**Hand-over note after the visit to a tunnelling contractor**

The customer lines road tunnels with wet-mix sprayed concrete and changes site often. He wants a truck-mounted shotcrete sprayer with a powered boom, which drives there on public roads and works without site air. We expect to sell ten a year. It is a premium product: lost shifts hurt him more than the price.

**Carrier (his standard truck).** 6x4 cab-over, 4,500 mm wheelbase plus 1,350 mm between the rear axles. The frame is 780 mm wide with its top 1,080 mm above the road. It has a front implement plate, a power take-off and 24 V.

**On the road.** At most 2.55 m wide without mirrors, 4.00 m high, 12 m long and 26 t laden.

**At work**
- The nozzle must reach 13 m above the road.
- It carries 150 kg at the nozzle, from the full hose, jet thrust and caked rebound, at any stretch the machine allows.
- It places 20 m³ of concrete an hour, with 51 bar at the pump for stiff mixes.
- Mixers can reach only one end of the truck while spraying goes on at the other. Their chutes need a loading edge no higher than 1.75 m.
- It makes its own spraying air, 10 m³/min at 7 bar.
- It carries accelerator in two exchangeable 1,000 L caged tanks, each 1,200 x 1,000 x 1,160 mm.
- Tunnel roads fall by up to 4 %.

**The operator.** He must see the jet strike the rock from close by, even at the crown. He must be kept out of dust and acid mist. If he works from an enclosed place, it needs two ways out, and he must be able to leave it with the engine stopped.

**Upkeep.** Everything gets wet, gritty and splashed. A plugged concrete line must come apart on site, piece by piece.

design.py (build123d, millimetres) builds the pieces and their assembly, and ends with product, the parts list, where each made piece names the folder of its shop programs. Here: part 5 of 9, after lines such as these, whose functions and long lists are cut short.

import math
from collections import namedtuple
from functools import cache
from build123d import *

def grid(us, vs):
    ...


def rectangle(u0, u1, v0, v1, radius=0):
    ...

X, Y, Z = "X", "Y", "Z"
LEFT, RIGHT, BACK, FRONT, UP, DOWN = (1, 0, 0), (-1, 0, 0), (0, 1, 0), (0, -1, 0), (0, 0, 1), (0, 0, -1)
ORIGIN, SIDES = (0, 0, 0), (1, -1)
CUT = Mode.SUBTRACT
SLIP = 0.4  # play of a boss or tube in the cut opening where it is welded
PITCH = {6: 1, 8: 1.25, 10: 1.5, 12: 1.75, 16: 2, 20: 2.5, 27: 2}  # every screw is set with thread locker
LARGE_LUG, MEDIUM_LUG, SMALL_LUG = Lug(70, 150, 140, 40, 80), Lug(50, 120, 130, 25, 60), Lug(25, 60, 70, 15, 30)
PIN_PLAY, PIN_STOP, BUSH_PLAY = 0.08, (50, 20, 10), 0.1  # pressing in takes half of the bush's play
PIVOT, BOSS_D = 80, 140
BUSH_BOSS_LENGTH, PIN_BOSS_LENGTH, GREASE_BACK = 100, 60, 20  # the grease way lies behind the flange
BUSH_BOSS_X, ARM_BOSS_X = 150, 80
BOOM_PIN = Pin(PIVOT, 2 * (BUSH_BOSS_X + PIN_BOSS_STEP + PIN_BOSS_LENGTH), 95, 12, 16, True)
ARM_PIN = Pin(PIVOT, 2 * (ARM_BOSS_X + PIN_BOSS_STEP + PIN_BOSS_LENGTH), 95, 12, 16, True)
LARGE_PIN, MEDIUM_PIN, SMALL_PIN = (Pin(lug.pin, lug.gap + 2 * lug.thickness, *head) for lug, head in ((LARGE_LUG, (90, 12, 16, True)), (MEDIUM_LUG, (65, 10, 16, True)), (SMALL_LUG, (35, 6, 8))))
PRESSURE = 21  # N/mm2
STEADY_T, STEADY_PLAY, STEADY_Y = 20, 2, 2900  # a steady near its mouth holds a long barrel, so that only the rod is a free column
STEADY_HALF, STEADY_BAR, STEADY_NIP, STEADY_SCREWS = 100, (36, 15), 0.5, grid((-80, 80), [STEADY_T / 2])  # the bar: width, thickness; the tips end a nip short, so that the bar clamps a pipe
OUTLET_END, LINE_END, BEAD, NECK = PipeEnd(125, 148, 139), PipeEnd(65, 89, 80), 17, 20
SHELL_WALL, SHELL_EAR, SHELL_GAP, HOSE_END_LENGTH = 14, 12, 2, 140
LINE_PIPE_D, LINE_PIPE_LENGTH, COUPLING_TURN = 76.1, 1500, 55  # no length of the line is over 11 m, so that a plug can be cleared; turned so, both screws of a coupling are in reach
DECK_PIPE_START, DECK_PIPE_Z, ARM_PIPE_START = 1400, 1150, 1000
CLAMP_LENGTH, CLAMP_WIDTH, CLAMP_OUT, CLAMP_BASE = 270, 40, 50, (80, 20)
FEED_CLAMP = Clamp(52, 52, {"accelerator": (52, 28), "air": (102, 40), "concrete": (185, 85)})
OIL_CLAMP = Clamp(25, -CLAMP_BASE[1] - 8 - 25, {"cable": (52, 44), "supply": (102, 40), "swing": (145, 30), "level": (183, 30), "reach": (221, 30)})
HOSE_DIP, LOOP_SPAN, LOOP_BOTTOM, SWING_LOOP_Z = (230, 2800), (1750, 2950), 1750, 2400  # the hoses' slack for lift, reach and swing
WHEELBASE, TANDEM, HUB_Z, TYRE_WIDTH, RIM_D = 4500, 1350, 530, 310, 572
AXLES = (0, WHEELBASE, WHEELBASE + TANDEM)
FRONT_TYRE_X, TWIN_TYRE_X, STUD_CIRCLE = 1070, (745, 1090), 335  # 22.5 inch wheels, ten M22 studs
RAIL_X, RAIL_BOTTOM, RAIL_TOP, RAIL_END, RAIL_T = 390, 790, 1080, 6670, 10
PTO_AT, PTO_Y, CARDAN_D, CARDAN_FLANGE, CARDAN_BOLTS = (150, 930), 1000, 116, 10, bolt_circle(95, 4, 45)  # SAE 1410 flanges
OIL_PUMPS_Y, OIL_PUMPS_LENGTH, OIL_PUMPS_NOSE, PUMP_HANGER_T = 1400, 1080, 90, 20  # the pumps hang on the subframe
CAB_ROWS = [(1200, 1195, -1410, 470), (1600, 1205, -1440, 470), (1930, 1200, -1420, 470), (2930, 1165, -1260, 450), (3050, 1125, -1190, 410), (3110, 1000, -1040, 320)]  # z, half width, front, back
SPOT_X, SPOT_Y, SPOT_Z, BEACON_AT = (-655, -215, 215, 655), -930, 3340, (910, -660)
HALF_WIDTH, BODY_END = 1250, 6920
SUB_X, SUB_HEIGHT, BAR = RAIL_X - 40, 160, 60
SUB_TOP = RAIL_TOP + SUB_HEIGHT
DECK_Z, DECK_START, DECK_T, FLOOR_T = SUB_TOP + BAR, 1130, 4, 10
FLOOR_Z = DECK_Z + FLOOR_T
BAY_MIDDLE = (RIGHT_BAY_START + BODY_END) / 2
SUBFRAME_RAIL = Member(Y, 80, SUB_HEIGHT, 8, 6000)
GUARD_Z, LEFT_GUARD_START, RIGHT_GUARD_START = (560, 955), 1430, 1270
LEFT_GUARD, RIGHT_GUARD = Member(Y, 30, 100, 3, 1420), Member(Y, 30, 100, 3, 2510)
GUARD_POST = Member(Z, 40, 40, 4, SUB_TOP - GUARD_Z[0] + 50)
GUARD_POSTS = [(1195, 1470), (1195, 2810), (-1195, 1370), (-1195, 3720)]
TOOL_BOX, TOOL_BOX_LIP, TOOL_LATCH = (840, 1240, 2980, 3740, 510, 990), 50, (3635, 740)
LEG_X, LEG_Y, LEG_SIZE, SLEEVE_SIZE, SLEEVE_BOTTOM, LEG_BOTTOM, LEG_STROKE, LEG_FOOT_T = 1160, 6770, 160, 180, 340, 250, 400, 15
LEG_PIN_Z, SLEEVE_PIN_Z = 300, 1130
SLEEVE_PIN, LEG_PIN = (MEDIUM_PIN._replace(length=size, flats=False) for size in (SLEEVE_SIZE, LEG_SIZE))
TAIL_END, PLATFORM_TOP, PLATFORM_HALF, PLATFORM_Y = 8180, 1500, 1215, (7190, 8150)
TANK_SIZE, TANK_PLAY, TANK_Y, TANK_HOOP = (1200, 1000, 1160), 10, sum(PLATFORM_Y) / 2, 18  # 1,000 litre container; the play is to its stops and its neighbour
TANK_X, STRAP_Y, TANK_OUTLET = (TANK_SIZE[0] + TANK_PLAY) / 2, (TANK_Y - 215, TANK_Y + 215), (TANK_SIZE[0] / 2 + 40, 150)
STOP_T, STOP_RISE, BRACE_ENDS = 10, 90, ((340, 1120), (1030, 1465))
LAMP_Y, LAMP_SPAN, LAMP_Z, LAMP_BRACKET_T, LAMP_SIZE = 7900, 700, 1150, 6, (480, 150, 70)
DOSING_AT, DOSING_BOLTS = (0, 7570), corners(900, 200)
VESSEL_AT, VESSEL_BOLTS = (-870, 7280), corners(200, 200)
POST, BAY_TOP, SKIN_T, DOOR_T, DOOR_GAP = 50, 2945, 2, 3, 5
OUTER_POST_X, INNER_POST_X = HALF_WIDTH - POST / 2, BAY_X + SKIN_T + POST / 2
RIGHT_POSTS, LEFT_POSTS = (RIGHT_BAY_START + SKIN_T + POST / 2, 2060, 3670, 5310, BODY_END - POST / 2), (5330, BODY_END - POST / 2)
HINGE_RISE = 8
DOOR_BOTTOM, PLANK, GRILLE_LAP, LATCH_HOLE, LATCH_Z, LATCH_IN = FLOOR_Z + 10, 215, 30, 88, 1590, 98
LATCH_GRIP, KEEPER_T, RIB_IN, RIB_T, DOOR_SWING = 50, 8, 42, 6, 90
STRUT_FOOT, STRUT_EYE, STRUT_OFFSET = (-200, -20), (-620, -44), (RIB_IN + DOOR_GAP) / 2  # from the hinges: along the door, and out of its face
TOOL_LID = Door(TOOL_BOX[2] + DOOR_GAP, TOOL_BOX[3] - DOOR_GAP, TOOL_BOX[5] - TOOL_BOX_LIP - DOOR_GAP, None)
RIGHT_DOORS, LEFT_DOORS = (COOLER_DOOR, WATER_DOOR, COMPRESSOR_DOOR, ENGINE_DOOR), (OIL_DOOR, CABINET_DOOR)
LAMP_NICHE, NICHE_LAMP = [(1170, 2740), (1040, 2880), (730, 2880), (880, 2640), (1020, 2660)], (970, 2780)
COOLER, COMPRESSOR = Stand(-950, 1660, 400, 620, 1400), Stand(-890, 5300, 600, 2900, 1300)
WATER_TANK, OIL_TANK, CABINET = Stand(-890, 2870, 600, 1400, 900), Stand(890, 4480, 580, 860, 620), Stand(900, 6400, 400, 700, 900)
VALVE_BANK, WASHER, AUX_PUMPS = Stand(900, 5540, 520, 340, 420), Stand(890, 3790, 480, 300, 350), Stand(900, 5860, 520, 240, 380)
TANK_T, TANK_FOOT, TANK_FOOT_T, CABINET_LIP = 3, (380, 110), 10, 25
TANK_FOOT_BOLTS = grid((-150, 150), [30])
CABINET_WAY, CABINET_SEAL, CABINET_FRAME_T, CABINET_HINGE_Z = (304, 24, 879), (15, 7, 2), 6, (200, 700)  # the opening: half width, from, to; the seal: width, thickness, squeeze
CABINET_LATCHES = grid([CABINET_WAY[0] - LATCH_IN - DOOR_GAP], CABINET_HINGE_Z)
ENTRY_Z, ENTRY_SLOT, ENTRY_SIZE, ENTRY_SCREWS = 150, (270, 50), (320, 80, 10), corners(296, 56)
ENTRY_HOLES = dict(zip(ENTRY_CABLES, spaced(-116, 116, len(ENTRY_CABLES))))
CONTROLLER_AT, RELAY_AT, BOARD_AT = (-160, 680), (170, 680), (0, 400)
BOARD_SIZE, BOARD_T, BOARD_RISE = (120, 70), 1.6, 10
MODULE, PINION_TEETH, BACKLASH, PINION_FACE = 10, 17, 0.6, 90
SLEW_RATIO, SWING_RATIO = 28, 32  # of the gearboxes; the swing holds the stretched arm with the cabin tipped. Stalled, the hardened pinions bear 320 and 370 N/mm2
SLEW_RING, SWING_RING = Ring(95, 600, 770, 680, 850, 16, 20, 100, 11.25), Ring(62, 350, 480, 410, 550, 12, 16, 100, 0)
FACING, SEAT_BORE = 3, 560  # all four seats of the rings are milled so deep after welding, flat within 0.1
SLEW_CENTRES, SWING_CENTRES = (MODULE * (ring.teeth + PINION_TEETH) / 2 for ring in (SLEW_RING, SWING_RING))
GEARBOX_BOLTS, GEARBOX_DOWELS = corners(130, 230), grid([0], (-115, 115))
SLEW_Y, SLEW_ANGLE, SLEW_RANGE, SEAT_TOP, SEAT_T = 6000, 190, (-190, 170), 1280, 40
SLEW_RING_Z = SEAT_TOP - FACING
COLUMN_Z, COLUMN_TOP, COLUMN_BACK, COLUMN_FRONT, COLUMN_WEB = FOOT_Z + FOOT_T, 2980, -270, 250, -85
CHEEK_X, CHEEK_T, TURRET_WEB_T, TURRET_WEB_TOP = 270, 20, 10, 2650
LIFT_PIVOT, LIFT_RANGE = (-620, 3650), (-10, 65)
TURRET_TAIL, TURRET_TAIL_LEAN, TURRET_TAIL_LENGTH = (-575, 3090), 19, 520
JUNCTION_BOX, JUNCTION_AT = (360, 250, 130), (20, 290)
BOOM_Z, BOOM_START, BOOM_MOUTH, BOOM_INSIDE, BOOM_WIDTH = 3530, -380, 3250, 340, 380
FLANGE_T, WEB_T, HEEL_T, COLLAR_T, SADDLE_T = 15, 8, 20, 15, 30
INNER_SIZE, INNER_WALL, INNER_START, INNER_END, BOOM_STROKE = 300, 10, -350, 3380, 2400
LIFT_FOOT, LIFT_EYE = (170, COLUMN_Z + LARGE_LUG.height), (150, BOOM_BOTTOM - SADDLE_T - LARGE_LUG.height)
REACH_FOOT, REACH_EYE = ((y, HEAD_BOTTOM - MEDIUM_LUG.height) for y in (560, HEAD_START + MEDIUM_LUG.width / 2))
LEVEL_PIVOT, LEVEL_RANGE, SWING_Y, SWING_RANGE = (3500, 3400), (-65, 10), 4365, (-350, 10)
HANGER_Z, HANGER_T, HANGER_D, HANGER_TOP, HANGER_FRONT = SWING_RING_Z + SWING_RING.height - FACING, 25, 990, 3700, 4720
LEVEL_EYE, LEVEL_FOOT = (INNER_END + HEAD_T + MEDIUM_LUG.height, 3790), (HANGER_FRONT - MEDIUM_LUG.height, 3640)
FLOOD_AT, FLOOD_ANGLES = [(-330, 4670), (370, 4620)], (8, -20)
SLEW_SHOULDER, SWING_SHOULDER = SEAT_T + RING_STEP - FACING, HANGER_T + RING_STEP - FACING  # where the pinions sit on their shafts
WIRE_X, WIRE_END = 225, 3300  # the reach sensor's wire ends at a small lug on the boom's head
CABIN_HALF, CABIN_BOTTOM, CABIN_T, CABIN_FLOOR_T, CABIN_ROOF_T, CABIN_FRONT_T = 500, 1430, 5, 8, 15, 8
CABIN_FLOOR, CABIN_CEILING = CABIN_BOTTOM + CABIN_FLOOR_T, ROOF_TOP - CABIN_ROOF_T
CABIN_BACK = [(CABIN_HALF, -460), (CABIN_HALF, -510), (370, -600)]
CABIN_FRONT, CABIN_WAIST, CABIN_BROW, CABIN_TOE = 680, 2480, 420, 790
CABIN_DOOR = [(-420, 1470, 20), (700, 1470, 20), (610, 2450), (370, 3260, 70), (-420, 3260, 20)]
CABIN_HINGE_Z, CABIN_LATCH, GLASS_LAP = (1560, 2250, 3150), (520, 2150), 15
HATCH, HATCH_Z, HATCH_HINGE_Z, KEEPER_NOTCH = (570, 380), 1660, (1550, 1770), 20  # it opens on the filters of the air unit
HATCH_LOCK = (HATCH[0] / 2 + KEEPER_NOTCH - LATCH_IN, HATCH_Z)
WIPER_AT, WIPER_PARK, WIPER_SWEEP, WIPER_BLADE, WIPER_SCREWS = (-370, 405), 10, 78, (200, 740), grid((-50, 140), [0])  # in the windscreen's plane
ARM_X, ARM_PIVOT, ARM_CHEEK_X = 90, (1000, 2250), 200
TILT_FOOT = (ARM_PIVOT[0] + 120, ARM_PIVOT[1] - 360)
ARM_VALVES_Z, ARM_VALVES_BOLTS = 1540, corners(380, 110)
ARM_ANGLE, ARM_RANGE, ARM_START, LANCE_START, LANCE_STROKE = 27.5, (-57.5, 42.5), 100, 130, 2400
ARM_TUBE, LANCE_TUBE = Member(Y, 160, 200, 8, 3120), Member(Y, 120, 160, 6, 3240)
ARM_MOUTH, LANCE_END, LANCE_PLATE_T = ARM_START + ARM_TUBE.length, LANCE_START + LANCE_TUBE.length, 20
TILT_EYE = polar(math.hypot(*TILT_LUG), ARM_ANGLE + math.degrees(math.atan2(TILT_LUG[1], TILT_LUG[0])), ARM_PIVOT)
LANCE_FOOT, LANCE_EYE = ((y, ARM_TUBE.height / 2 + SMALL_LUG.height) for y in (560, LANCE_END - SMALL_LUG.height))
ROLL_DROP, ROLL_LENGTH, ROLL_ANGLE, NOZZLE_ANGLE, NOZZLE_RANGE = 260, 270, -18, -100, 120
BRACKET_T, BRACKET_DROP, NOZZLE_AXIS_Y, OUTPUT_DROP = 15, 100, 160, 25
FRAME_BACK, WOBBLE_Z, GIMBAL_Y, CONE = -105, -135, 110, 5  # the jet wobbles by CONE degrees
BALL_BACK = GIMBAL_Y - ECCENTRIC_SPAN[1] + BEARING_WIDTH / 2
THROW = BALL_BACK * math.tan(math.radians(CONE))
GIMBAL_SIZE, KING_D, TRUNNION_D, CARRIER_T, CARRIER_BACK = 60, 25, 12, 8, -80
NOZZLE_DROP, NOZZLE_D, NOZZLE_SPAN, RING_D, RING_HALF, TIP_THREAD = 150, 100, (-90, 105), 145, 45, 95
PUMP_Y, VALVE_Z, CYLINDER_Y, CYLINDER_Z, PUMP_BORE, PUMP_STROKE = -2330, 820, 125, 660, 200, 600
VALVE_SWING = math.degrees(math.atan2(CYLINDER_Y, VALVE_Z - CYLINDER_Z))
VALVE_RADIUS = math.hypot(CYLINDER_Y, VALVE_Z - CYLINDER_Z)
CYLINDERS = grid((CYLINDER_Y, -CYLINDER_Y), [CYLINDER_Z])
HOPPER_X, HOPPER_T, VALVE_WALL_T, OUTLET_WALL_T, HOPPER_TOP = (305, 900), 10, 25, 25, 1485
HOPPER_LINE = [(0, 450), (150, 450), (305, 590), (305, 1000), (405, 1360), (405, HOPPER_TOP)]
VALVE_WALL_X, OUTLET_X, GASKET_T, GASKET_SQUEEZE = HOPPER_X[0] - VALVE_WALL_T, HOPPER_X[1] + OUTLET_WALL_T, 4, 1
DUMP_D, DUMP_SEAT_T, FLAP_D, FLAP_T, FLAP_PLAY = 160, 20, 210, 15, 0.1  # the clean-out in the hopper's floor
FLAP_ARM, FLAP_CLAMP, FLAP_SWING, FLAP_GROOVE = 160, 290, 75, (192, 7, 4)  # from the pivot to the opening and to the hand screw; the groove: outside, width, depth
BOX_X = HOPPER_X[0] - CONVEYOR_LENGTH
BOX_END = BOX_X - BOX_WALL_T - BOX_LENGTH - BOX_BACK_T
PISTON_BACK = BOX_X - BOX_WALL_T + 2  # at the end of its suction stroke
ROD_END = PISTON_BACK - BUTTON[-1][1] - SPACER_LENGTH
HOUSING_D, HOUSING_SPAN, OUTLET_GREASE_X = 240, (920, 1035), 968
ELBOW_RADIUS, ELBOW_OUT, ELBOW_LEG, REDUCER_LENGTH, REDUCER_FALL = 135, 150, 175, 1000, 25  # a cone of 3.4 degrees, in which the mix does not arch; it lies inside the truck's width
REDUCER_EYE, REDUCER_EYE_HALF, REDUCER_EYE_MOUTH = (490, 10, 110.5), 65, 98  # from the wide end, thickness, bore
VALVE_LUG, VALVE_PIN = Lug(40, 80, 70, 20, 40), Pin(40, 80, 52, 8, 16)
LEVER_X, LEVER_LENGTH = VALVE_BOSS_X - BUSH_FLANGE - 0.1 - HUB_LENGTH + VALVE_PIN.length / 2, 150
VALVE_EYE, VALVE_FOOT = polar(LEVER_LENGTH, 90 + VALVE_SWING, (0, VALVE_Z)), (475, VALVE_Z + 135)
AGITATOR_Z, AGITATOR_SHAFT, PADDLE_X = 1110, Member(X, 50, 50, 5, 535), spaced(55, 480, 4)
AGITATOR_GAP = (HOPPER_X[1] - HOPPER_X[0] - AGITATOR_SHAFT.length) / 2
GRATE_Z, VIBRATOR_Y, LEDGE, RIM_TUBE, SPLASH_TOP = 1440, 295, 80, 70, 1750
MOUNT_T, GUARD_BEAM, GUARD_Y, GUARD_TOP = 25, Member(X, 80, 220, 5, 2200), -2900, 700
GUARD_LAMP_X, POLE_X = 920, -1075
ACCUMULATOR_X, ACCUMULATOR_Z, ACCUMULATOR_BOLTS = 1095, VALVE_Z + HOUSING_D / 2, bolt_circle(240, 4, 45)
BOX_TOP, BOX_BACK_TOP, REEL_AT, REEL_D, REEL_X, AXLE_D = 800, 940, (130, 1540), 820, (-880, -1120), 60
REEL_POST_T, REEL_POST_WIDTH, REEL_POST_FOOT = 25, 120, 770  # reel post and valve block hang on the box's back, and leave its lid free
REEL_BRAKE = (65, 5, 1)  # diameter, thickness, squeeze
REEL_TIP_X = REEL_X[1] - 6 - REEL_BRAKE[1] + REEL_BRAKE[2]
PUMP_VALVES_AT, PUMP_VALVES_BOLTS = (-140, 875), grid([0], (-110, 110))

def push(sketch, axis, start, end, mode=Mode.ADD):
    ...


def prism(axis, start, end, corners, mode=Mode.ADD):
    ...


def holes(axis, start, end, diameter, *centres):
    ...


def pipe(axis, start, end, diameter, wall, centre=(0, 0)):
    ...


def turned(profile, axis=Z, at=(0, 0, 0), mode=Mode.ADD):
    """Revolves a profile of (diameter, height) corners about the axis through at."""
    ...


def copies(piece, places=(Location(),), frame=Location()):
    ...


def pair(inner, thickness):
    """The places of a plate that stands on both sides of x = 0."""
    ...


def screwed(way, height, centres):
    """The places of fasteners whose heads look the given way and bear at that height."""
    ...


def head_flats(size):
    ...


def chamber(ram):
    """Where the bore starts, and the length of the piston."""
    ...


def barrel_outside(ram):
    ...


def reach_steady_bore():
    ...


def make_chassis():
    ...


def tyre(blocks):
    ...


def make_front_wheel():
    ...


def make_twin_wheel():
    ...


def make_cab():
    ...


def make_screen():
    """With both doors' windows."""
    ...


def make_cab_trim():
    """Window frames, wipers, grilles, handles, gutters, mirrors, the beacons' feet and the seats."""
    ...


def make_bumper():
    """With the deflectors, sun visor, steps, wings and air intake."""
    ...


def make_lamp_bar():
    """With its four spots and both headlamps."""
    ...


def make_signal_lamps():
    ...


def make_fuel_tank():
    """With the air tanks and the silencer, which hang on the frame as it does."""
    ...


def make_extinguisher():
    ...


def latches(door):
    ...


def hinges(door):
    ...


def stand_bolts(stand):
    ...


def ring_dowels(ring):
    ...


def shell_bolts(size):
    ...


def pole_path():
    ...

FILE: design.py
def make_reel_post():
    feet = [(REEL_AT[0] + side * REEL_POST_WIDTH / 2, REEL_POST_FOOT, 10) for side in SIDES]
    with BuildPart() as piece:
        prism(X, 0, REEL_POST_T, [feet[0], (REEL_AT[0] + 45, REEL_AT[1] + 45, 40), (REEL_AT[0] - 45, REEL_AT[1] + 45, 40), feet[1]])
        holes(X, 0, REEL_POST_T, AXLE_D + SLIP, REEL_AT)
    return piece.part


def axle_profile():
    length = BOX_END + 5 - REEL_TIP_X
    seat = REEL_X[0] - REEL_TIP_X + 0.1
    return [(47.7, 0), (49.7, -1), (49.7, -seat), (AXLE_D, -seat), (AXLE_D, 1 - length), (AXLE_D - 2, -length)]


def make_reel_axle():
    with BuildPart() as piece:
        profile = axle_profile()
        turned([(0, 0), *profile, (0, profile[-1][1])])
        holes(Z, -40, 0, 16)
        holes(Z, -48, 0, 16 - PITCH[16])
    return piece.part


def make_reel_brake():
    """The cap squeezes it against the reel."""
    with BuildPart() as piece:
        pipe(Z, 0, REEL_BRAKE[1], REEL_BRAKE[0], (REEL_BRAKE[0] - 50) / 2)
    return piece.part


def make_reel_arm():
    with BuildPart() as piece:
        prism(X, 0, 10, rectangle(-560, 50, -45, 45, 30))
        holes(X, 0, 10, AXLE_D + SLIP)
        holes(X, 0, 10, 50, (-515, 0))
    return piece.part


def make_reel_star():
    with BuildPart() as piece:
        with BuildSketch() as star:
            Circle(125)
            with PolarLocations(REEL_D / 4, 12):
                Rectangle(REEL_D / 2, 18)
            Circle(REEL_D / 2 - 11, mode=Mode.INTERSECT)
            Circle(25, mode=CUT)
        push(star.sketch, X, -6, 0)
    return piece.part


def make_reel_rim():
    with BuildPart() as piece:
        Torus(REEL_D / 2, 11)
        Torus(REEL_D / 2, 8, mode=CUT)
    return piece.part


def make_reel_drum():
    with BuildPart() as piece:
        pipe(X, 0, REEL_X[0] - REEL_X[1] - 6, 220, 4)
    return piece.part


# ---- Placing and listing the pinned joints
QUARTERS = [Rot(0, angle, 0) for angle in (0, 90, 180, 270)]


def lugs(frame, size, at, angle):
    """Two lugs whose pin lies at (y, z); angle: the way they point, from +y toward +z."""
    return [frame * Pos(0, *at) * Rot(angle - 90, 0, 0) * Pos(Z=-size.height) * side for side in pair(size.gap / 2, size.thickness)]


def on_pivot(frame, at, x):
    """Both ends of a pivot at (y, z), looking outward."""
    return [frame * Pos(side * x, *at) * Rot(0, side * 90, 0) for side in SIDES]


def nipples(bosses):
    return [boss * screwed(FRONT, -BOSS_D / 2, [(0, BUSH_BOSS_LENGTH - GREASE_BACK)])[0] for boss in bosses]


def pin_tip(frame, size, at):
    return on_pivot(frame, at, size.length / 2)[0]


def pin_stop(tip, size):
    return tip * Pos(0, (head_flats(size) + PIN_STOP[1] + SLIP) / 2, -size.length)


def ram_ends(frame, ram):
    angle = math.degrees(math.atan2(ram.eye[1] - ram.foot[1], ram.eye[0] - ram.foot[0]))
    return [frame * Pos(0, *end) * Rot(angle, 0, 0) for end in (ram.foot, ram.eye)]


def ram_joints(name, frame, ram, on):
    foot = ram_ends(frame, ram)[0]
    return [joint(f"{name} barrel", "hinge", on, f"{name} barrel", foot, ORIGIN, LEFT), joint(f"{name} rod", "slide", f"{name} barrel", f"{name} rod", foot, ORIGIN, BACK)]


def ram_loop(name, frame, ram, to):
    return {"between": [f"{name} rod", to], "at": point(frame, 0, *ram.eye), "axis": heading(frame, LEFT)}


def ram_pieces(name, ram, finish, kilograms, valve="counterbalance valve"):
    unit = f"hydraulic cylinder {ram.bore}/{ram.rod} x {ram.stroke}, 210 bar, with {valve}" + f" and a port relief of {10 * ram.push} bar" * (ram.push < PRESSURE) + f" and a stop tube of {ram.stop}" * (ram.stop > 0)
    return {f"{name} barrel": bought(unit, finish, 0.5 * kilograms), f"{name} rod": bought(unit, "chrome", 0.5 * kilograms)}


def padded(name, tube, outer, *backing):
    """Pads 5 to 8 drop into frames that are welded on the inner tube; 1 to 4 are laid on it with theirs, and slide in with it. backing: what lies behind each pad."""
    ways = list(enumerate((UP, LEFT, DOWN, RIGHT), 1))
    return [*(put(f"{name} pad frame-{k + 4}", way, weld=tube) for k, way in ways), *(put(f"{name} {part}-{k + 4}", way) for part in (*backing, "pad") for k, way in ways),
            *(put(f"{name} {part}-{k}", way, outer) for part in ("pad", *backing, "pad frame") for k, way in ways)]


def pinned(pin, cap, bolt, body, travel=175, aside=0):
    return [put(part, way, body, length, [(BACK, aside), (way, 700)] if aside else []) for part, way, length in ((pin, RIGHT, travel), (cap, LEFT, 60), (bolt, LEFT, 60))]


def hose_clamps(k, on):
    """The two clamps of arm k; the ways count in the turret's frame."""
    return [put(f"Oil clamp-{k}", LEFT, weld=on), put(f"Feed clamp-{k}", LEFT, travel=350, weld=f"Oil clamp-{k}")]


def feed_clamp(k, on, frame):
    return put(f"Feed clamp-{k + len(CLAMP_ARMS)}", heading(frame.inverse() * CLAMP_PLATES[k - 1], UP), weld=on)


TRUCK = "6x4 chassis cab, 4500 wheelbase, 300 kW, 24 V, with roof lamps, power take-off, battery switch and fused 150 A body supply"
FRONT_WHEELS = [Rot(0, 0, angle) * Pos(FRONT_TYRE_X, 0, HUB_Z) for angle in (0, 180)]
TWIN_WHEELS = [Pos(Y=y) * Rot(0, 0, angle) * Pos(TWIN_TYRE_X[1], 0, HUB_Z) for y in AXLES[1:] for angle in (0, 180)]
BEACONS = [Pos(side * BEACON_AT[0], BEACON_AT[1], CAB_ROWS[-1][0]) for side in SIDES]

# ---- Where the frame's pieces stand
def tube_end(way, *at):
    return Plane(at, BACK if way[0] else LEFT, way).location


RAIL_ENDS = [*(tube_end(FRONT, side * SUB_X, BODY_END - SUBFRAME_RAIL.length, SUB_TOP - SUB_HEIGHT / 2) for side in SIDES),
             *(tube_end((side, 0, 0), side * RAIL_X, TAIL_END - 40, SUB_TOP - SUB_HEIGHT / 2) for side in SIDES)]
SILL_ENDS = [*(tube_end(FRONT, side * (HALF_WIDTH - BAR / 2), DECK_START, SUB_TOP + BAR / 2) for side in SIDES),
             *(tube_end(BACK, side * (PLATFORM_HALF - BAR / 2), PLATFORM_Y[1] + BAR / 2, PLATFORM_TOP - BAR / 2) for side in SIDES)]
GUARD_ENDS = [tube_end(way, side * (HALF_WIDTH - 20), y, z) for side, start, size in ((1, LEFT_GUARD_START, LEFT_GUARD), (-1, RIGHT_GUARD_START, RIGHT_GUARD))
              for z in GUARD_Z for way, y in ((FRONT, start), (BACK, start + size.length))]
STAY_ENDS = [*(tube_end((side, 0, 0), side * HALF_WIDTH, y, SUB_TOP - 20) for side in SIDES for y in AXLES[1:]), *(tube_end(DOWN, *at, SUB_TOP - GUARD_POST.length) for at in GUARD_POSTS)]
LEGS = [Pos(side * LEG_X, LEG_Y) * Rot(0, 0, 90 + 90 * side) for side in SIDES]
SLEEVE_PINS, LEG_PINS = ([pin_tip(leg, size, (0, z)) for leg in LEGS] for size, z in ((SLEEVE_PIN, SLEEVE_PIN_Z), (LEG_PIN, LEG_PIN_Z)))
TAIL_LAMPS = [Pos(side * (RAIL_X + LAMP_SPAN / 2), LAMP_Y) for side in SIDES]
TANKS = [Pos(Y=TANK_Y) * Rot(0, 0, angle) * Pos(TANK_X, 0, PLATFORM_TOP) for angle in (0, 180)]
RATCHET = Pos(-PLATFORM_HALF - 3, 0, PLATFORM_TOP) * Rot(0, math.degrees(math.atan2(TANK_PLAY, TANK_SIZE[2] + TANK_HOOP + 2)), 0)
CORNER_PLATES = [Pos(side * PLATFORM_HALF, y + way * BAR / 2, PLATFORM_TOP) * Rot(0, 0, angle) * Pos(Y=-STOP_T * (hand < 0))
                 for y, way in zip(PLATFORM_Y, (-1, 1)) for side in SIDES for angle, hand in ((90 + 90 * side, -side * way), (-90 * way, side * way))]
TRAY_BOLTS = [(x + at[0], y + at[1]) for at, bolts in ((DOSING_AT, DOSING_BOLTS), (VESSEL_AT, VESSEL_BOLTS)) for x, y in bolts]

# ---- Where the bays' pieces stand
def on_side(x, y, z, along=BACK):
    return Plane((x, y, z), along, LEFT if x > 0 else RIGHT).location


def upright(x, y, z):
    """On a side of the truck, with its y upward."""
    return on_side(x, y, z, BACK if x > 0 else FRONT)


POSTS = [*grid([-OUTER_POST_X], RIGHT_POSTS), *grid([-INNER_POST_X], (RIGHT_POSTS[0], BAY_MIDDLE, RIGHT_POSTS[-1])), *grid((OUTER_POST_X, INNER_POST_X), LEFT_POSTS)]
DOORS = [(door, x) for x, doors in ((-HALF_WIDTH, RIGHT_DOORS), (HALF_WIDTH, LEFT_DOORS)) for door in doors]
HINGES = [upright(x, *at) for door, x in DOORS for at in hinges(door)]
DOOR_EDGES = [(x, y, inward, door.top + DOOR_GAP / 2) for door, x in DOORS for y, inward in ((door.end, -1), (door.start, 1))]
STRUT_PLANES = [upright(x, y + inward * (STRUT_OFFSET - DOOR_GAP), z) for x, y, inward, z in DOOR_EDGES]
STRUT_TURN = Rot(math.degrees(math.atan2(STRUT_EYE[1] - STRUT_FOOT[1], STRUT_EYE[0] - STRUT_FOOT[0])), 0, 0)
STRUT_STUDS = [plane * Pos(0, *at) * Rot(0, 0, 90 - 90 * side * inward * math.copysign(1, x)) for plane, (x, _, inward, _) in zip(STRUT_PLANES, DOOR_EDGES) for at, side in ((STRUT_FOOT, 1), (STRUT_EYE, -1))]
LATCHES = [*(on_side(x, *at, way) for door, x in DOORS for at, way in zip(latches(door), (BACK, FRONT))), on_side(TOOL_BOX[1], *TOOL_LATCH)]
NICHES = [Pos(side * NICHE_LAMP[0] - side * 20, BODY_END) for side in SIDES]
NICHE_LAMPS = [place * Pos(0, SKIN_T - 90, NICHE_LAMP[1]) for place in NICHES]

# ---- Where the machines stand
def standing(stand, rise=0):
    return Pos(stand.x, stand.y, FLOOR_Z + rise)


TANK_FEET = [standing(stand) * Rot(0, 0, angle) * Pos(Y=stand.length / 2) for stand in (WATER_TANK, OIL_TANK, CABINET) for angle in (0, 180)]
MACHINE_BOLTS = [standing(stand) * Pos(*at, 10) for stand in (COOLER, COMPRESSOR, VALVE_BANK, WASHER, AUX_PUMPS) for at in stand_bolts(stand)]
FOOT_BOLTS = [foot * Pos(*at, TANK_FOOT_T) for foot in TANK_FEET for at in TANK_FOOT_BOLTS]
FLOOR_BOLTS = [(round(place.position.X), round(place.position.Y)) for place in MACHINE_BOLTS + FOOT_BOLTS]
WATER, OIL, SWITCHGEAR = (standing(stand, TANK_FOOT_T) for stand in (WATER_TANK, OIL_TANK, CABINET))
OIL_PUMPS = Pos(PTO_AT[0], OIL_PUMPS_Y, PTO_AT[1])
PANEL = SWITCHGEAR * Plane((TANK_T - CABINET.width / 2, 0, 0), BACK, LEFT).location
LID_HINGES = [*(upright(TOOL_BOX[1], *at) for at in hinges(TOOL_LID)),
              *(SWITCHGEAR * on_side(CABINET.width / 2, CABINET_LIP + DOOR_GAP / 2 - CABINET.length / 2, z, UP) for z in CABINET_HINGE_Z)]
LATCHES += [SWITCHGEAR * on_side(CABINET.width / 2, *at) for at in CABINET_LATCHES]
CABINET_REBATE = SWITCHGEAR * Pos(X=CABINET.width / 2 - TANK_T - CABINET_SEAL[1] + CABINET_SEAL[2])
ENTRY = SWITCHGEAR * Plane((-CABINET.width / 2, 0, ENTRY_Z), BACK, RIGHT).location
BOARD = PANEL * Pos(*BOARD_AT, BOARD_RISE - TANK_T)

# ---- Where the boom's pieces stand
TURRET = Pos(0, SLEW_Y, 0) * Rot(0, 0, SLEW_ANGLE)
HANGER = TURRET * Pos(0, SWING_Y, HANGER_Z)
TAIL_PLATE = Pos(0, *TURRET_TAIL) * Rot(TURRET_TAIL_LEAN, 0, 0)
JUNCTION = TURRET * TAIL_PLATE * Pos(JUNCTION_AT[0], 0, JUNCTION_AT[1])
SLEW_DRIVE = Pos(0, SLEW_Y - SLEW_CENTRES, SEAT_TOP - SEAT_T) * Rot(0, 0, 90)
SWING_DRIVE = HANGER * Pos(SWING_CENTRES, 0, HANGER_T) * Rot(0, 180, 0)
SLEW_PINION = SLEW_DRIVE * Rot(0, 0, ((SLEW_ANGLE + 90) * SLEW_RING.teeth / 360 % 1 - 0.5) * -360 / PINION_TEETH)
SWING_PINION = SWING_DRIVE * Rot(0, 0, (-SLEW_ANGLE * SWING_RING.teeth / 360 % 1 - 0.5) * 360 / PINION_TEETH)
PINIONS = [SLEW_PINION * Pos(Z=SLEW_SHOULDER), SWING_PINION * Pos(Z=SWING_SHOULDER)]
DOWELS = [*(Pos(Y=SLEW_Y) * place for place in screwed(UP, SLEW_RING_Z, ring_dowels(SLEW_RING))), *(HANGER * place for place in screwed(DOWN, FACING, ring_dowels(SWING_RING))),
          *(drive * place for drive in (SLEW_DRIVE, SWING_DRIVE) for place in screwed(DOWN, 0, GEARBOX_DOWELS))]
UNION = HANGER * Pos(Z=HANGER_T)
FLOODS = [TURRET * Pos(*at, HANGER_Z + HANGER_T) * Rot(0, 0, angle) for at, angle in zip(FLOOD_AT, FLOOD_ANGLES)]
BOOM_PIVOTS = [(TURRET, LIFT_PIVOT, BUSH_BOSS_X), (TURRET, LEVEL_PIVOT, BUSH_BOSS_X)]
BOOM_BOSSES = [place for frame, at, x in BOOM_PIVOTS for place in on_pivot(frame, at, x)]
BOOM_PINS = [pin_tip(TURRET, BOOM_PIN, at) for at in (LIFT_PIVOT, LEVEL_PIVOT)]
LARGE_PINS = [pin_tip(TURRET, LARGE_PIN, at) for at in (LIFT_FOOT, LIFT_EYE)]
MEDIUM_PINS = [pin_tip(TURRET, MEDIUM_PIN, at) for at in (REACH_FOOT, REACH_EYE, LEVEL_EYE, LEVEL_FOOT)]
LARGE_CAPS = [*BOOM_PINS, *LARGE_PINS, *(place * Pos(Z=PINION_FACE) for place in PINIONS)]

# ---- Where the cabin's pieces stand
CABIN = TURRET * Pos(Y=SWING_Y) * Rot(0, 0, -SLEW_ANGLE)
ARM_ROOT = CABIN * Pos(X=ARM_X)
DOOR_HINGES = [CABIN * on_side(CABIN_HALF, CABIN_DOOR[0][0] + DOOR_GAP / 2, z, UP) for z in CABIN_HINGE_Z]
DOOR_LOCK, ARM_VALVES = CABIN * on_side(CABIN_HALF, *CABIN_LATCH), ARM_ROOT * Pos(0, CABIN_FRONT, ARM_VALVES_Z)
WINDSCREEN_PLANE = Plane((0, (CABIN_FRONT + CABIN_BROW) / 2, (CABIN_WAIST + CABIN_CEILING) / 2), LEFT, (0, CABIN_CEILING - CABIN_WAIST, CABIN_FRONT - CABIN_BROW))
WIPER = CABIN * WINDSCREEN_PLANE.location * Pos(*WIPER_AT)
LID_HINGES += [CABIN * Plane((-(HATCH[0] + DOOR_GAP) / 2, CABIN_BACK[-1][1], z), UP, FRONT).location for z in HATCH_HINGE_Z]
LATCHES.append(CABIN * Plane((HATCH_LOCK[0], CABIN_BACK[-1][1], HATCH_LOCK[1]), LEFT, FRONT).location)
KEEPER_BLOCK = LATCHES[-1] * Pos(LATCH_IN + DOOR_GAP - PIN_STOP[1] / 2, (KEEPER_T + PIN_STOP[0]) / 2, -CABIN_T) * Rot(0, 0, 90)  # inside the wall, it carries the hatch's keeper
WIRE_LUG = TURRET * Plane((INNER_SIZE / 2 + HEEL_T, WIRE_END, BOOM_Z), x_dir=BACK, z_dir=LEFT).location

# ---- Where the hose clamps stand; the hoses run along their y
CLAMP_ARMS = [TURRET * Pos(face + CLAMP_OUT, y, z) * Rot(angle, 0, 0) for face, y, z, angle in (  # on the turret, twice on the boom, and on its head
    (CHEEK_X + CHEEK_T, -380, 3640, -20), (BOOM_INSIDE / 2 + WEB_T, 820, 3600, 20), (BOOM_INSIDE / 2 + WEB_T, 1500, 3560, -50), (INNER_SIZE / 2 + HEEL_T, 3350, 3730, 10))]
CLAMP_PLATES = [  # in the column, twice on the cabin's back, which faces the boom in the middle of the swing, and twice on its right side
    TURRET * Pos(-20, COLUMN_WEB + TURRET_WEB_T - CLAMP_BASE[1], TURRET_WEB_TOP + CLAMP_BASE[0] / 2) * Rot(90, 0, 0),
    *(CABIN * Pos(-245, CABIN_BACK[-1][1] - CLAMP_BASE[1], z) * Rot(90, 0, 0) for z in (2900, 2450)),
    *(CABIN * Plane((-CABIN_HALF - CLAMP_BASE[1], y, 2230), DOWN, RIGHT).location for y in (-300, 450))]

# ---- Where the arm's pieces stand
ALONG_Y = Rot(-90, 0, 0)
ARM = ARM_ROOT * Pos(0, *ARM_PIVOT) * Rot(ARM_ANGLE, 0, 0)
ROLL_CASE = ARM * Pos(0, LANCE_END + LANCE_PLATE_T, -ROLL_DROP) * ALONG_Y
ROLL = ARM * Pos(0, LANCE_END + LANCE_PLATE_T + ROLL_LENGTH, -ROLL_DROP) * Rot(0, ROLL_ANGLE, 0)
NOZZLE_CASE = ROLL * Pos(0, NOZZLE_AXIS_Y, -BRACKET_DROP)
HEAD = NOZZLE_CASE * Rot(0, 0, NOZZLE_ANGLE)
WOBBLE_MOTOR = HEAD * Pos(0, FRAME_BACK, WOBBLE_Z) * ALONG_Y
GIMBAL = HEAD * Pos(0, GIMBAL_Y, WOBBLE_Z)
CARRIER = GIMBAL * Rot(-CONE, 0, 0)
NOZZLE = CARRIER * Pos(Z=-NOZZLE_DROP) * ALONG_Y
BEARING = GIMBAL * ALONG_Y * Pos(0, -THROW, -BALL_BACK)
KING_TIP = GIMBAL * Pos(Z=-GIMBAL_SIZE / 2 - 0.15) * Rot(180, 0, 0)
ARM_PIN_TIP, TILT_PINS, LANCE_PINS = pin_tip(ARM, ARM_PIN, (0, 0)), [pin_tip(ARM_ROOT, MEDIUM_PIN, at) for at in (TILT_FOOT, TILT_EYE)], [pin_tip(ARM, SMALL_PIN, at) for at in (LANCE_FOOT, LANCE_EYE)]
ARM_FACES = list(zip(QUARTERS, 2 * (LANCE_TUBE.height / 2, LANCE_TUBE.width / 2)))
REACH_STEADY, LANCE_STEADY = TURRET * Pos(0, STEADY_Y, REACH_FOOT[1]) * Rot(0, 180, 0), ARM * Pos(0, STEADY_Y, LANCE_FOOT[1])

# ---- Where the pump's pieces stand
PUMP = Pos(Y=PUMP_Y)
TO_LEFT, TO_RIGHT = Rot(0, 90, 0), Rot(0, -90, 0)
HOPPER_MIDDLE = PUMP * Pos(X=sum(HOPPER_X) / 2)
VALVE = PUMP * Pos(Z=VALVE_Z) * Rot(VALVE_SWING, 0, 0)
INLET = VALVE * Pos(Z=-VALVE_RADIUS)
HUB_FACE = VALVE * Pos(X=LEVER_X - VALVE_PIN.length / 2) * TO_RIGHT
SWING_RAM_PLANE = PUMP * Pos(X=LEVER_X)
VALVE_PINS = [on_pivot(SWING_RAM_PLANE, at, VALVE_PIN.length / 2)[1] for at in (VALVE_FOOT, VALVE_EYE)]
AGITATOR = PUMP * Pos(HOPPER_X[0] + AGITATOR_GAP, 0, AGITATOR_Z)
AGITATOR_ENDS = [PUMP * Plane((x, 0, AGITATOR_Z), BACK, way).location for x, way in ((VALVE_WALL_X, LEFT), (OUTLET_X, RIGHT))]
DRIVES = [PUMP * Pos(BOX_END, *at) * TO_LEFT for at in CYLINDERS]
ROD_ENDS = [PUMP * Pos(ROD_END + out, *at) * TO_LEFT for at, out in zip(CYLINDERS, (PUMP_STROKE, 0))]
PISTONS = [end * Pos(Z=PISTON_BACK - ROD_END) for end in ROD_ENDS]
SPACER_SHELLS = [end * Rot(0, 0, angle) for end in ROD_ENDS for angle in (90, -90)]
PUMP_VALVES = PUMP * Pos(BOX_END, *PUMP_VALVES_AT) * TO_RIGHT
VALVE_BOSS = PUMP * Pos(HOPPER_X[0], 0, VALVE_Z) * TO_RIGHT
CONVEYOR_ENDS = [PUMP * Pos(x, *at) * turn for at in CYLINDERS for x, turn in ((VALVE_WALL_X, TO_RIGHT), (BOX_X, TO_LEFT))]
DUMP = HOPPER_MIDDLE * Pos(-FLAP_ARM, 0, HOPPER_LINE[0][1] - DUMP_SEAT_T) * Rot(180, 0, 0)
FLAP_SCREWS = [DUMP * Pos(x, 0, FLAP_PLAY + FLAP_T) for x in (FLAP_CLAMP, 0)]
OUTLET = PUMP * Pos(HOUSING_SPAN[1], 0, VALVE_Z)
ELBOW = OUTLET * Rot(-REDUCER_FALL, 0, 0)
REDUCER = ELBOW * Pos(ELBOW_OUT, ELBOW_LEG) * ALONG_Y
REDUCER_ARM_ROOT = ELBOW * Pos(VALVE_WALL_X - HOUSING_SPAN[1], ELBOW_LEG + REDUCER_EYE[0], -REDUCER_EYE_HALF - BAR / 2)
COVER_TOP = Plane((0, GUARD_Y + 15, 1190), LEFT, (0, -260, -2515 - GUARD_Y)).location
GRATE = HOPPER_MIDDLE * Pos(Z=GRATE_Z)
ACCUMULATOR = PUMP * Pos(ACCUMULATOR_X, 0, ACCUMULATOR_Z)
LAMP_HOODS = [Pos(side * GUARD_LAMP_X, GUARD_Y, GUARD_TOP) for side in SIDES]
GUARD_LAMPS = [hood * Pos(0, 106, 115) * Rot(0, 0, 180) for hood in LAMP_HOODS]
POLE_END = Pos(POLE_X, GUARD_Y, GUARD_TOP) * Plane(pole_path()[-1], z_dir=Vector(pole_path()[-1]) - Vector(pole_path()[-2])).location
REEL = PUMP * Pos(0, *REEL_AT)
REEL_TIP = REEL * Pos(X=REEL_TIP_X) * TO_RIGHT

# ---- Where the concrete line's pieces stand; each z points downstream, or into the hose
BACKWARD, ALONG_LINE = Rot(180, 0, 0), ALONG_Y * Rot(0, 0, COUPLING_TURN)
DECK_PIPE = Plane((SUBFRAME_RAIL.width / 2 - SUB_X + SMALL_LUG.height, DECK_PIPE_START, DECK_PIPE_Z), DOWN, LEFT).location  # along the right rail
ARM_PIPE = ARM * Plane((-ARM_TUBE.width / 2 - SMALL_LUG.height, ARM_PIPE_START, 0), UP, RIGHT).location
LINE_PIPES = [*(Pos(DECK_PIPE.position) * Pos(Y=y) * ALONG_LINE for y in (0, LINE_PIPE_LENGTH)), ARM * Pos(-ARM_TUBE.width / 2 - SMALL_LUG.height, ARM_PIPE_START) * ALONG_LINE]
PIPE_ENDS = [place * Pos(Z=LINE_PIPE_LENGTH) for place in LINE_PIPES]
FORK_IN = BEAD + NECK + (STEADY_BAR[0] + STEADY_T) / 2  # the outer bars bear against the pipes' necks
PIPE_FORKS = [line * Pos(Y=y) * Rot(0, 0, angle) for line, places in ((DECK_PIPE, (FORK_IN, LINE_PIPE_LENGTH - 250, LINE_PIPE_LENGTH + 250, 2 * LINE_PIPE_LENGTH - FORK_IN)), (ARM_PIPE, (FORK_IN, LINE_PIPE_LENGTH - FORK_IN)))
              for y, angle in zip(places, 2 * (180, 0))]
STEADY_BARS = [REACH_STEADY * Pos(Z=reach_steady_bore() / 2 - STEADY_NIP), LANCE_STEADY * Pos(Z=LINE_PIPE_D / 2 - STEADY_NIP), *(fork * Pos(Z=LINE_PIPE_D / 2) for fork in PIPE_FORKS)]
HOSE_JOINTS = [CLAMP_ARMS[k] * Pos(FEED_CLAMP.hoses["concrete"][0], side * (HOSE_END_LENGTH - CLAMP_WIDTH / 2), FEED_CLAMP.rise) * ALONG_Y * Rot(0, 0, 90)
               for k, side in ((0, -1), (3, 1))]  # on the turret, and on the boom's head
LINE_ENDS = [REDUCER * Pos(Z=REDUCER_LENGTH), NOZZLE * Pos(Z=NOZZLE_SPAN[0]) * BACKWARD, LINE_PIPES[0] * BACKWARD, PIPE_ENDS[1], *(end for place in HOSE_JOINTS for end in (place * BACKWARD, place)),
             LINE_PIPES[2] * BACKWARD, PIPE_ENDS[2]]
COUPLINGS = [(REDUCER * Rot(0, 0, 90), OUTLET_END), *((place, LINE_END) for place in (*LINE_ENDS[:2], *LINE_PIPES[:2], PIPE_ENDS[1], *HOSE_JOINTS, LINE_PIPES[2], PIPE_ENDS[2]))]
SHELLS = [place * Rot(0, 0, angle) for place, _ in COUPLINGS for angle in (0, 180)]
SHELL_BOLTS = [frame * Rot(0, 0, angle) * screwed(BACK, SHELL_GAP / 2 + SHELL_EAR, shell_bolts(size))[0] for frame, size in COUPLINGS for angle in (0, 180)]


# ---- The product's tables
S235, S355, SHEET, STAINLESS, ALLOY = "mild steel S235", "structural steel S355", "steel DC01", "stainless steel 304", "alloy steel 42CrMo4"
YELLOW, GREY, WHITE, BLUE, RED = "#f2ae0a paint", "#b4b3a8 paint", "#e8eaee paint", "#0f62b8 paint", "#d0203c paint"
SLATE, BLACK, RUBBER, GLASS = "#4a4d52 paint", "#1a1a1c plastic", "black rubber", "#2c4148 plastic"


def made(material, finish, names):
    return {name: {"folder": name.lower().replace(" ", "_"), "material": material, "finish": finish} for name in names.split(", ")}


def bought(name, finish, kilograms, material="steel", **more):
    return {"bought": name, "finish": finish, "material": material, "grams": round(1000 * kilograms), **more}


def standard(sizes):
    return {name: {"bought": size} for name, size in sizes.items()}


def tapped(size, way, height, depth, centres, male=False):
    """The threads of a bought unit: they start at that height, on a face that looks the given way."""
    starts = [place.position for place in screwed(way, height, centres)]
    return [{"male": male, "d": size, "pitch": PITCH[size], "from": list(start), "to": list(start - Vector(way) * depth)} for start in starts]


def named(text):
    """"Cheek-1..2, Foot" stands for Cheek-1, Cheek-2 and Foot-1; "@turret" for the group of that name."""
    names = []
    for item in text.split(", "):
        piece, _, numbers = item.partition("-")
        first, _, last = (numbers or "1").partition("..")
        names += [item] if item.startswith("@") else [f"{piece}-{k}" for k in range(int(first), int(last or first) + 1)]
    return names


def point(frame, *at):
    return list((frame * Pos(*at)).position)


def heading(frame, way):
    return list(Vector(point(frame, *way)) - frame.position)


def put(what, way=None, body=None, travel=150, then=(), **joins):
    """A step of the order: what goes in, its way from its place outward, the body that it belongs to, and what it is joined to."""
    return {"put": named(what), "moves": [(way, travel), *then] if way else [], "body": body, "joins": [[a, b, kind] for kind, others in joins.items() for a in named(what) for b in named(others)]}


def welded(step, these, those):
    return {**step, "joins": [[a, b, "weld"] for a in named(these) for b in named(those)]}


def group(name, steps, frame=Location(), body=None):
    """Steps that are done aside; their ways count in that frame."""
    return {"group": name, "steps": steps, "frame": frame, "body": body}


def turned_to(frame, steps):
    """Steps whose ways count in another frame."""
    return [step if "group" in step else {**step, "moves": [(heading(frame, way), travel) for way, travel in step["moves"]]} for step in steps]


def way_in(moves):
    if len(moves) > 1:
        return {"path": [list(Vector(way) * travel) for way, travel in moves]}
    return {"from": moves[0][0], "travel": moves[0][1]} if moves else {}


def order_of(steps, frame=Location()):
    return [{"group": step["group"], "steps": order_of(step["steps"], step["frame"])} if "group" in step else {"put": step["put"], **way_in(step["moves"]), **step.get("words", {})} for step in turned_to(frame, steps)]


def flattened(steps, body):
    for step in steps:
        yield from flattened(step["steps"], step["body"] or body) if "group" in step else [(step, step["body"] or body)]


def bodies_of(steps, first):
    bodies = {first: []}
    for step, body in flattened(steps, first):
        for k, copy in enumerate(step["put"]):
            if not copy.startswith("@"):
                bodies.setdefault(body if isinstance(body, str) else body[k], []).append(copy)
    return bodies


def joint(name, kind, on, moves, frame, at, axis, span=None, **more):
    return {"name": name, "type": kind, "on": on, "moves": moves, "at": point(frame, *at), "axis": heading(frame, axis), **({"range": list(span)} if span else {}), **more}


def plugged(name, ends, tubes):
    return [put(f"{name} plug-{k}", heading(end, UP), travel=40, press=tube) for k, (end, tube) in enumerate(zip(ends, named(tubes)), 1)]


def latched(k, door):
    """The latch goes in with its cam turned away, and is then turned shut."""
    way = heading(LATCHES[k - 1], UP)
    step = welded(put(f"Latch-{k}, Latch handle-{k}", way, [door.lower(), f"latch {k}"]), f"Latch-{k}", door)
    return {**step, "words": {"turn": {"at": point(LATCHES[k - 1], *ORIGIN), "axis": way, "angle": 90}}}


def coupled(k, pipes, screws, then=()):
    """Coupling k draws two pipe ends together; the first is the outlet's."""
    ways, shells = [heading(COUPLINGS[k - 1][0], way) for way in (BACK, FRONT)], named("Outlet shell-1..2" if k == 1 else f"Line shell-{2 * k - 3}..{2 * k - 2}")
    return [*(put(shell, way, None, 26 if then else 70, then, clamp=pipes) for shell, way in zip(shells, ways)), *(put(screw, way, travel=50) for screw, way in zip(named(screws), ways))]


def hose_joint(k, screws, body, held, clamp):
    """Two lengths of the concrete hose are coupled beside a clamp, which grips the sleeve of one."""
    ends = (2 * k + 3, 2 * k + 4)
    return [group(f"hose joint {k}", [put(f"Hose end-{ends[0]}"), put(f"Hose end-{ends[1]}", heading(HOSE_JOINTS[k - 1], UP)), *coupled(k + 6, f"Hose end-{ends[0]}..{ends[1]}", screws)], body=body),
            {**put(f"@hose joint {k}", heading(LINE_ENDS[held - 1], DOWN), None, CLAMP_WIDTH + 10, [(UP, 400)]), "joins": [[f"Hose end-{held}", f"Feed clamp-{clamp}", "clamp"]]}]


def top_hung(index, door, fittings, frame, latches):
    """A door gets its ribs, hinges and gas springs on the bench; hinges and studs are welded to the frame with the door in place, and the paint is made good."""
    out, inward, body, both = heading(HINGES[2 * index], UP), heading(HINGES[2 * index], DOWN), door.lower(), (2 * index + 1, 2 * index + 2)
    bench = [put(door), put(f"Door rib-{both[0]}..{both[1]}", inward, weld=door), *([put(fittings, out, weld=door)] if fittings else [])]
    for k in both:
        bench += [welded(put(f"Hinge leaf-{k}, Hinge flap-{k}", out, ["truck", body]), f"Hinge flap-{k}", door),
                  welded(put(f"Strut stud-{2 * k - 1}, Strut barrel-{k}, Strut rod-{k}, Strut stud-{2 * k}", inward, ["truck", f"strut {k} barrel", f"strut {k} rod", body]), f"Strut stud-{2 * k}", f"Door rib-{k}")]
    joins = [[a, b, "weld"] for k, post in zip(both, named(frame[1])) for a, b in ((f"Hinge leaf-{k}", named(frame[0])[0]), (f"Strut stud-{2 * k - 1}", post))]
    return [group(body, bench, body=body), {**put(f"@{body}", out), "joins": joins}, *(latched(k, door) for k in latches)]


def lidded(lid, frame, hinge, latches, on="truck"):
    out, body = heading(LID_HINGES[hinge - 1], UP), lid.lower()
    bench = [put(lid), *(welded(put(f"Lid hinge leaf-{k}, Lid hinge flap-{k}", out, [on, body]), f"Lid hinge flap-{k}", lid) for k in (hinge, hinge + 1))]
    return [group(body, bench, body=body), welded(put(f"@{body}", out), f"Lid hinge leaf-{hinge}..{hinge + 1}", frame), *(latched(k, lid) for k in latches)]


def door_joint(door, hinge, latches, holder, on="truck", **first):
    return joint(door.lower(), "hinge", on, door.lower(), hinge, (0, 0, HINGE_RISE), RIGHT, (0, DOOR_SWING), after={**first, **{f"latch {k}": 90 for k in latches}}, holds_by=named(holder))


def strut_joints(k):
    foot = STRUT_PLANES[k - 1] * Pos(0, *STRUT_FOOT) * STRUT_TURN
    return [joint(f"strut {k} barrel", "hinge", "truck", f"strut {k} barrel", foot, ORIGIN, LEFT), joint(f"strut {k} rod", "slide", f"strut {k} barrel", f"strut {k} rod", foot, ORIGIN, BACK)]


SLEW_GEARBOX, SWING_GEARBOX = (f"planetary gearbox {ratio}:1 with splined shaft, 100 cm3 orbital motor, spring-applied brake and two-channel multiturn CAN encoder 24 V" for ratio in (SLEW_RATIO, SWING_RATIO))
ROTARY_UNION = "rotary union with three oil ways, 250 bar, and a 12-way slip ring for 24 V 25 A and CAN"
WIPER_UNIT = "wiper motor 24 V 40 W, IP67, with its arm, a 540 blade, and a washer of 1 L"
WOBBLE_BEARING = "spherical plain bearing GE17, 17 x 30 x 14, PTFE lined and sealed"


def run(body, frame, *corners):
    return [(body, Vector(point(frame, *at))) for at in corners]


def fixed(*corners):
    return run("truck", Location(), *corners)


def hose(diameter, *runs, finish=RUBBER, radius=0):
    """Through the corners of its runs; each is rounded to the radius, or as far as its neighbours allow."""
    bodies, stops = zip(*(corner for corners in runs for corner in corners))
    legs = [b - a for a, b in zip(stops, stops[1:])]
    turns = [0, *(math.tan(math.radians(a.get_angle(b)) / 2) for a, b in zip(legs, legs[1:])), 0]
    room = [leg.length / (a + b + 1e-9) for leg, a, b in zip(legs, turns, turns[1:])]
    through = [(bodies[0], stops[0], legs[0])]
    for k in range(1, len(legs)):
        setback = turns[k] * min(radius or 4 * diameter, room[k - 1], room[k])
        through += [(bodies[k], stops[k] + leg.normalized() * (side * setback), leg) for leg, side in ((legs[k - 1], -1), (legs[k], 1))]
    through.append((bodies[-1], stops[-1], legs[-1]))
    apart = [through[0], *(b for a, b in zip(through, through[1:]) if (b[1] - a[1]).length > 2)]
    return {"d": diameter, "finish": finish, "through": [[body, list(at), list(way.normalized())] for body, at, way in apart]}


def hanging(down, up):
    """Two lengths of one hose, between whose ends it hangs free."""
    return {**down, "through": down["through"] + up["through"]}


def in_clamp(name):
    """The hose's place in its clamp: along the row, and off the plate."""
    size = FEED_CLAMP if name in FEED_CLAMP.hoses else OIL_CLAMP
    return size.hoses[name][0], size.rise


def clamped(body, clamp, name, *along):
    """Corners in line with the hose's way through that clamp."""
    place, rise = in_clamp(name)
    return run(body, clamp, *((place, y, rise) for y in along))


def over_pivot(name):
    """From the turret's clamp to the boom's first, with a dip for the lift; the oil's dip is the wider, and lies under that of the feeds."""
    place, rise = in_clamp(name)
    x, lead = (CHEEK_X + CHEEK_T + BOOM_INSIDE / 2 + WEB_T) / 2 + CLAMP_OUT + place, 140 + rise / 2
    return [*clamped("turret", CLAMP_ARMS[0], name, -650, lead), *run("turret", TURRET, (x, *HOSE_DIP)), *clamped("boom", CLAMP_ARMS[1], name, -lead, 330)]


def along_boom(name):
    """On to the clamp on the boom's head, with a loop for the reach whose front side hangs plumb, as the hanger does."""
    place, rise = in_clamp(name)
    x, z = BOOM_INSIDE / 2 + WEB_T + CLAMP_OUT + place, LOOP_BOTTOM + rise
    return [*over_pivot(name), *clamped("boom", CLAMP_ARMS[2], name, -160, 150), *run("boom", TURRET, (x, LOOP_SPAN[0] + rise, z)),
            *run("hanger", TURRET, (x, LOOP_SPAN[1] - rise, z)), *clamped("inner boom", CLAMP_ARMS[3], name, -330)]


def to_hanger(name, lead, *bow):
    """On from the boom's head, in a bow whose slack the levelling draws out"""
    return [*along_boom(name), *clamped("inner boom", CLAMP_ARMS[3], name, CLAMP_WIDTH / 2, lead), *run("hanger", TURRET, *bow)]


def down_to_loop(name, at):
    """From the boom's head down beside the cabin, where the loop for the swing begins."""
    return [*along_boom(name), *clamped("inner boom", CLAMP_ARMS[3], name, 510), *swing_loop(at)]


def swing_loop(at):
    return run("hanger", CABIN, (*at, SWING_LOOP_Z + 500), (*at, SWING_LOOP_Z))


def swaged(body, k, *leads):
    """Corners of the concrete hose in line with its end k, so far from the sleeve's mouth."""
    return run(body, LINE_ENDS[k - 1], *((0, 0, HOSE_END_LENGTH + lead) for lead in leads))


def entered(name, *outs):
    """Corners in line with a cable's grommet, so far outside the cabinet's back."""
    return run("truck", ENTRY, *((ENTRY_HOLES[name], 0, out) for out in outs))


def round_cabin(name, at):
    """Up from the loop for the swing, down the cabin's back, and along its right side."""
    top = clamped("cabin", CLAMP_PLATES[1], name, 350)
    side = clamped("cabin", CLAMP_PLATES[3], name, CLAMP_PLATES[3].position.Y - top[0][1].Y)
    back = clamped("cabin", CLAMP_PLATES[2], name, side[0][1].Z - CLAMP_PLATES[2].position.Z)
    return [*run("cabin", CABIN, (*at, SWING_LOOP_Z), (*at, top[0][1].Z)), *top, *back, *side, *clamped("cabin", CLAMP_PLATES[4], name, -300)]


def sensor_plug(body, frame, ram):
    """The last corners of the cable to a cylinder's stroke sensor, beside its ports."""
    face, along = barrel_outside(ram) / 2 + 40, chamber(ram)[0] + 88
    return run(body, ram_ends(frame, ram)[0], (face + 50, along, 0), (face, along, 0))


def thrust(ram):
    return ram.push * math.pi * ram.bore ** 2 / 4


def pull(ram):
    return PRESSURE * math.pi * (ram.bore ** 2 - ram.rod ** 2) / 4


def lever(pivot, foot, eye, span):
    """A cylinder's least lever arm in metres; it has this at one end of the span."""
    start = Vector(*foot) - Vector(*pivot)
    ends = [(Vector(*eye) - Vector(*pivot)).rotate(Axis.Z, angle) for angle in span]
    return min(start.cross(end).length / (end - start).length for end in ends) / 1000


def geared(ring, ratio):
    """Newton metres of the 100 cm3 orbital motor, after its gearbox and the pinion."""
    return 0.8 * 100 * PRESSURE / math.tau * ratio * ring.teeth / PINION_TEETH


def drive(name, by, effort, speed, brake=True):
    """Rated at nine tenths of what the relief pressure gives; holding valves count as brakes."""
    return {"joint": name, "by": named(by), "rated": round(0.9 * effort, -1), "peak": round(effort, -1), "speed": speed, "brake": brake}


def show_of(*scenes):
    pose = {axis: 0 for _, move in scenes for axis in move}
    return [{"move": (pose := {**pose, **move}), "seconds": seconds} for seconds, move in scenes]


if __name__ == "__main__":
    assembly = Compound(children=[
        make_chassis(),  # Chassis-1
        *copies(tyre(0), FRONT_WHEELS),  # Front tyre
        *copies(make_front_wheel(), FRONT_WHEELS),  # Front wheel
        *copies(tyre(40), [place * Pos(X=x - TWIN_TYRE_X[1]) for place in TWIN_WHEELS for x in TWIN_TYRE_X]),  # Rear tyre
        *copies(make_twin_wheel(), TWIN_WHEELS),  # Twin wheel
        make_cab(),  # Cab-1
        make_cab_trim(),  # Cab trim-1
        make_screen(),  # Screen-1
        make_bumper(),  # Bumper-1
        make_lamp_bar(),  # Lamp bar-1
        make_signal_lamps(),  # Signal lamps-1
        make_extinguisher(),  # Extinguisher-1
        make_fuel_tank(),  # Fuel tank-1
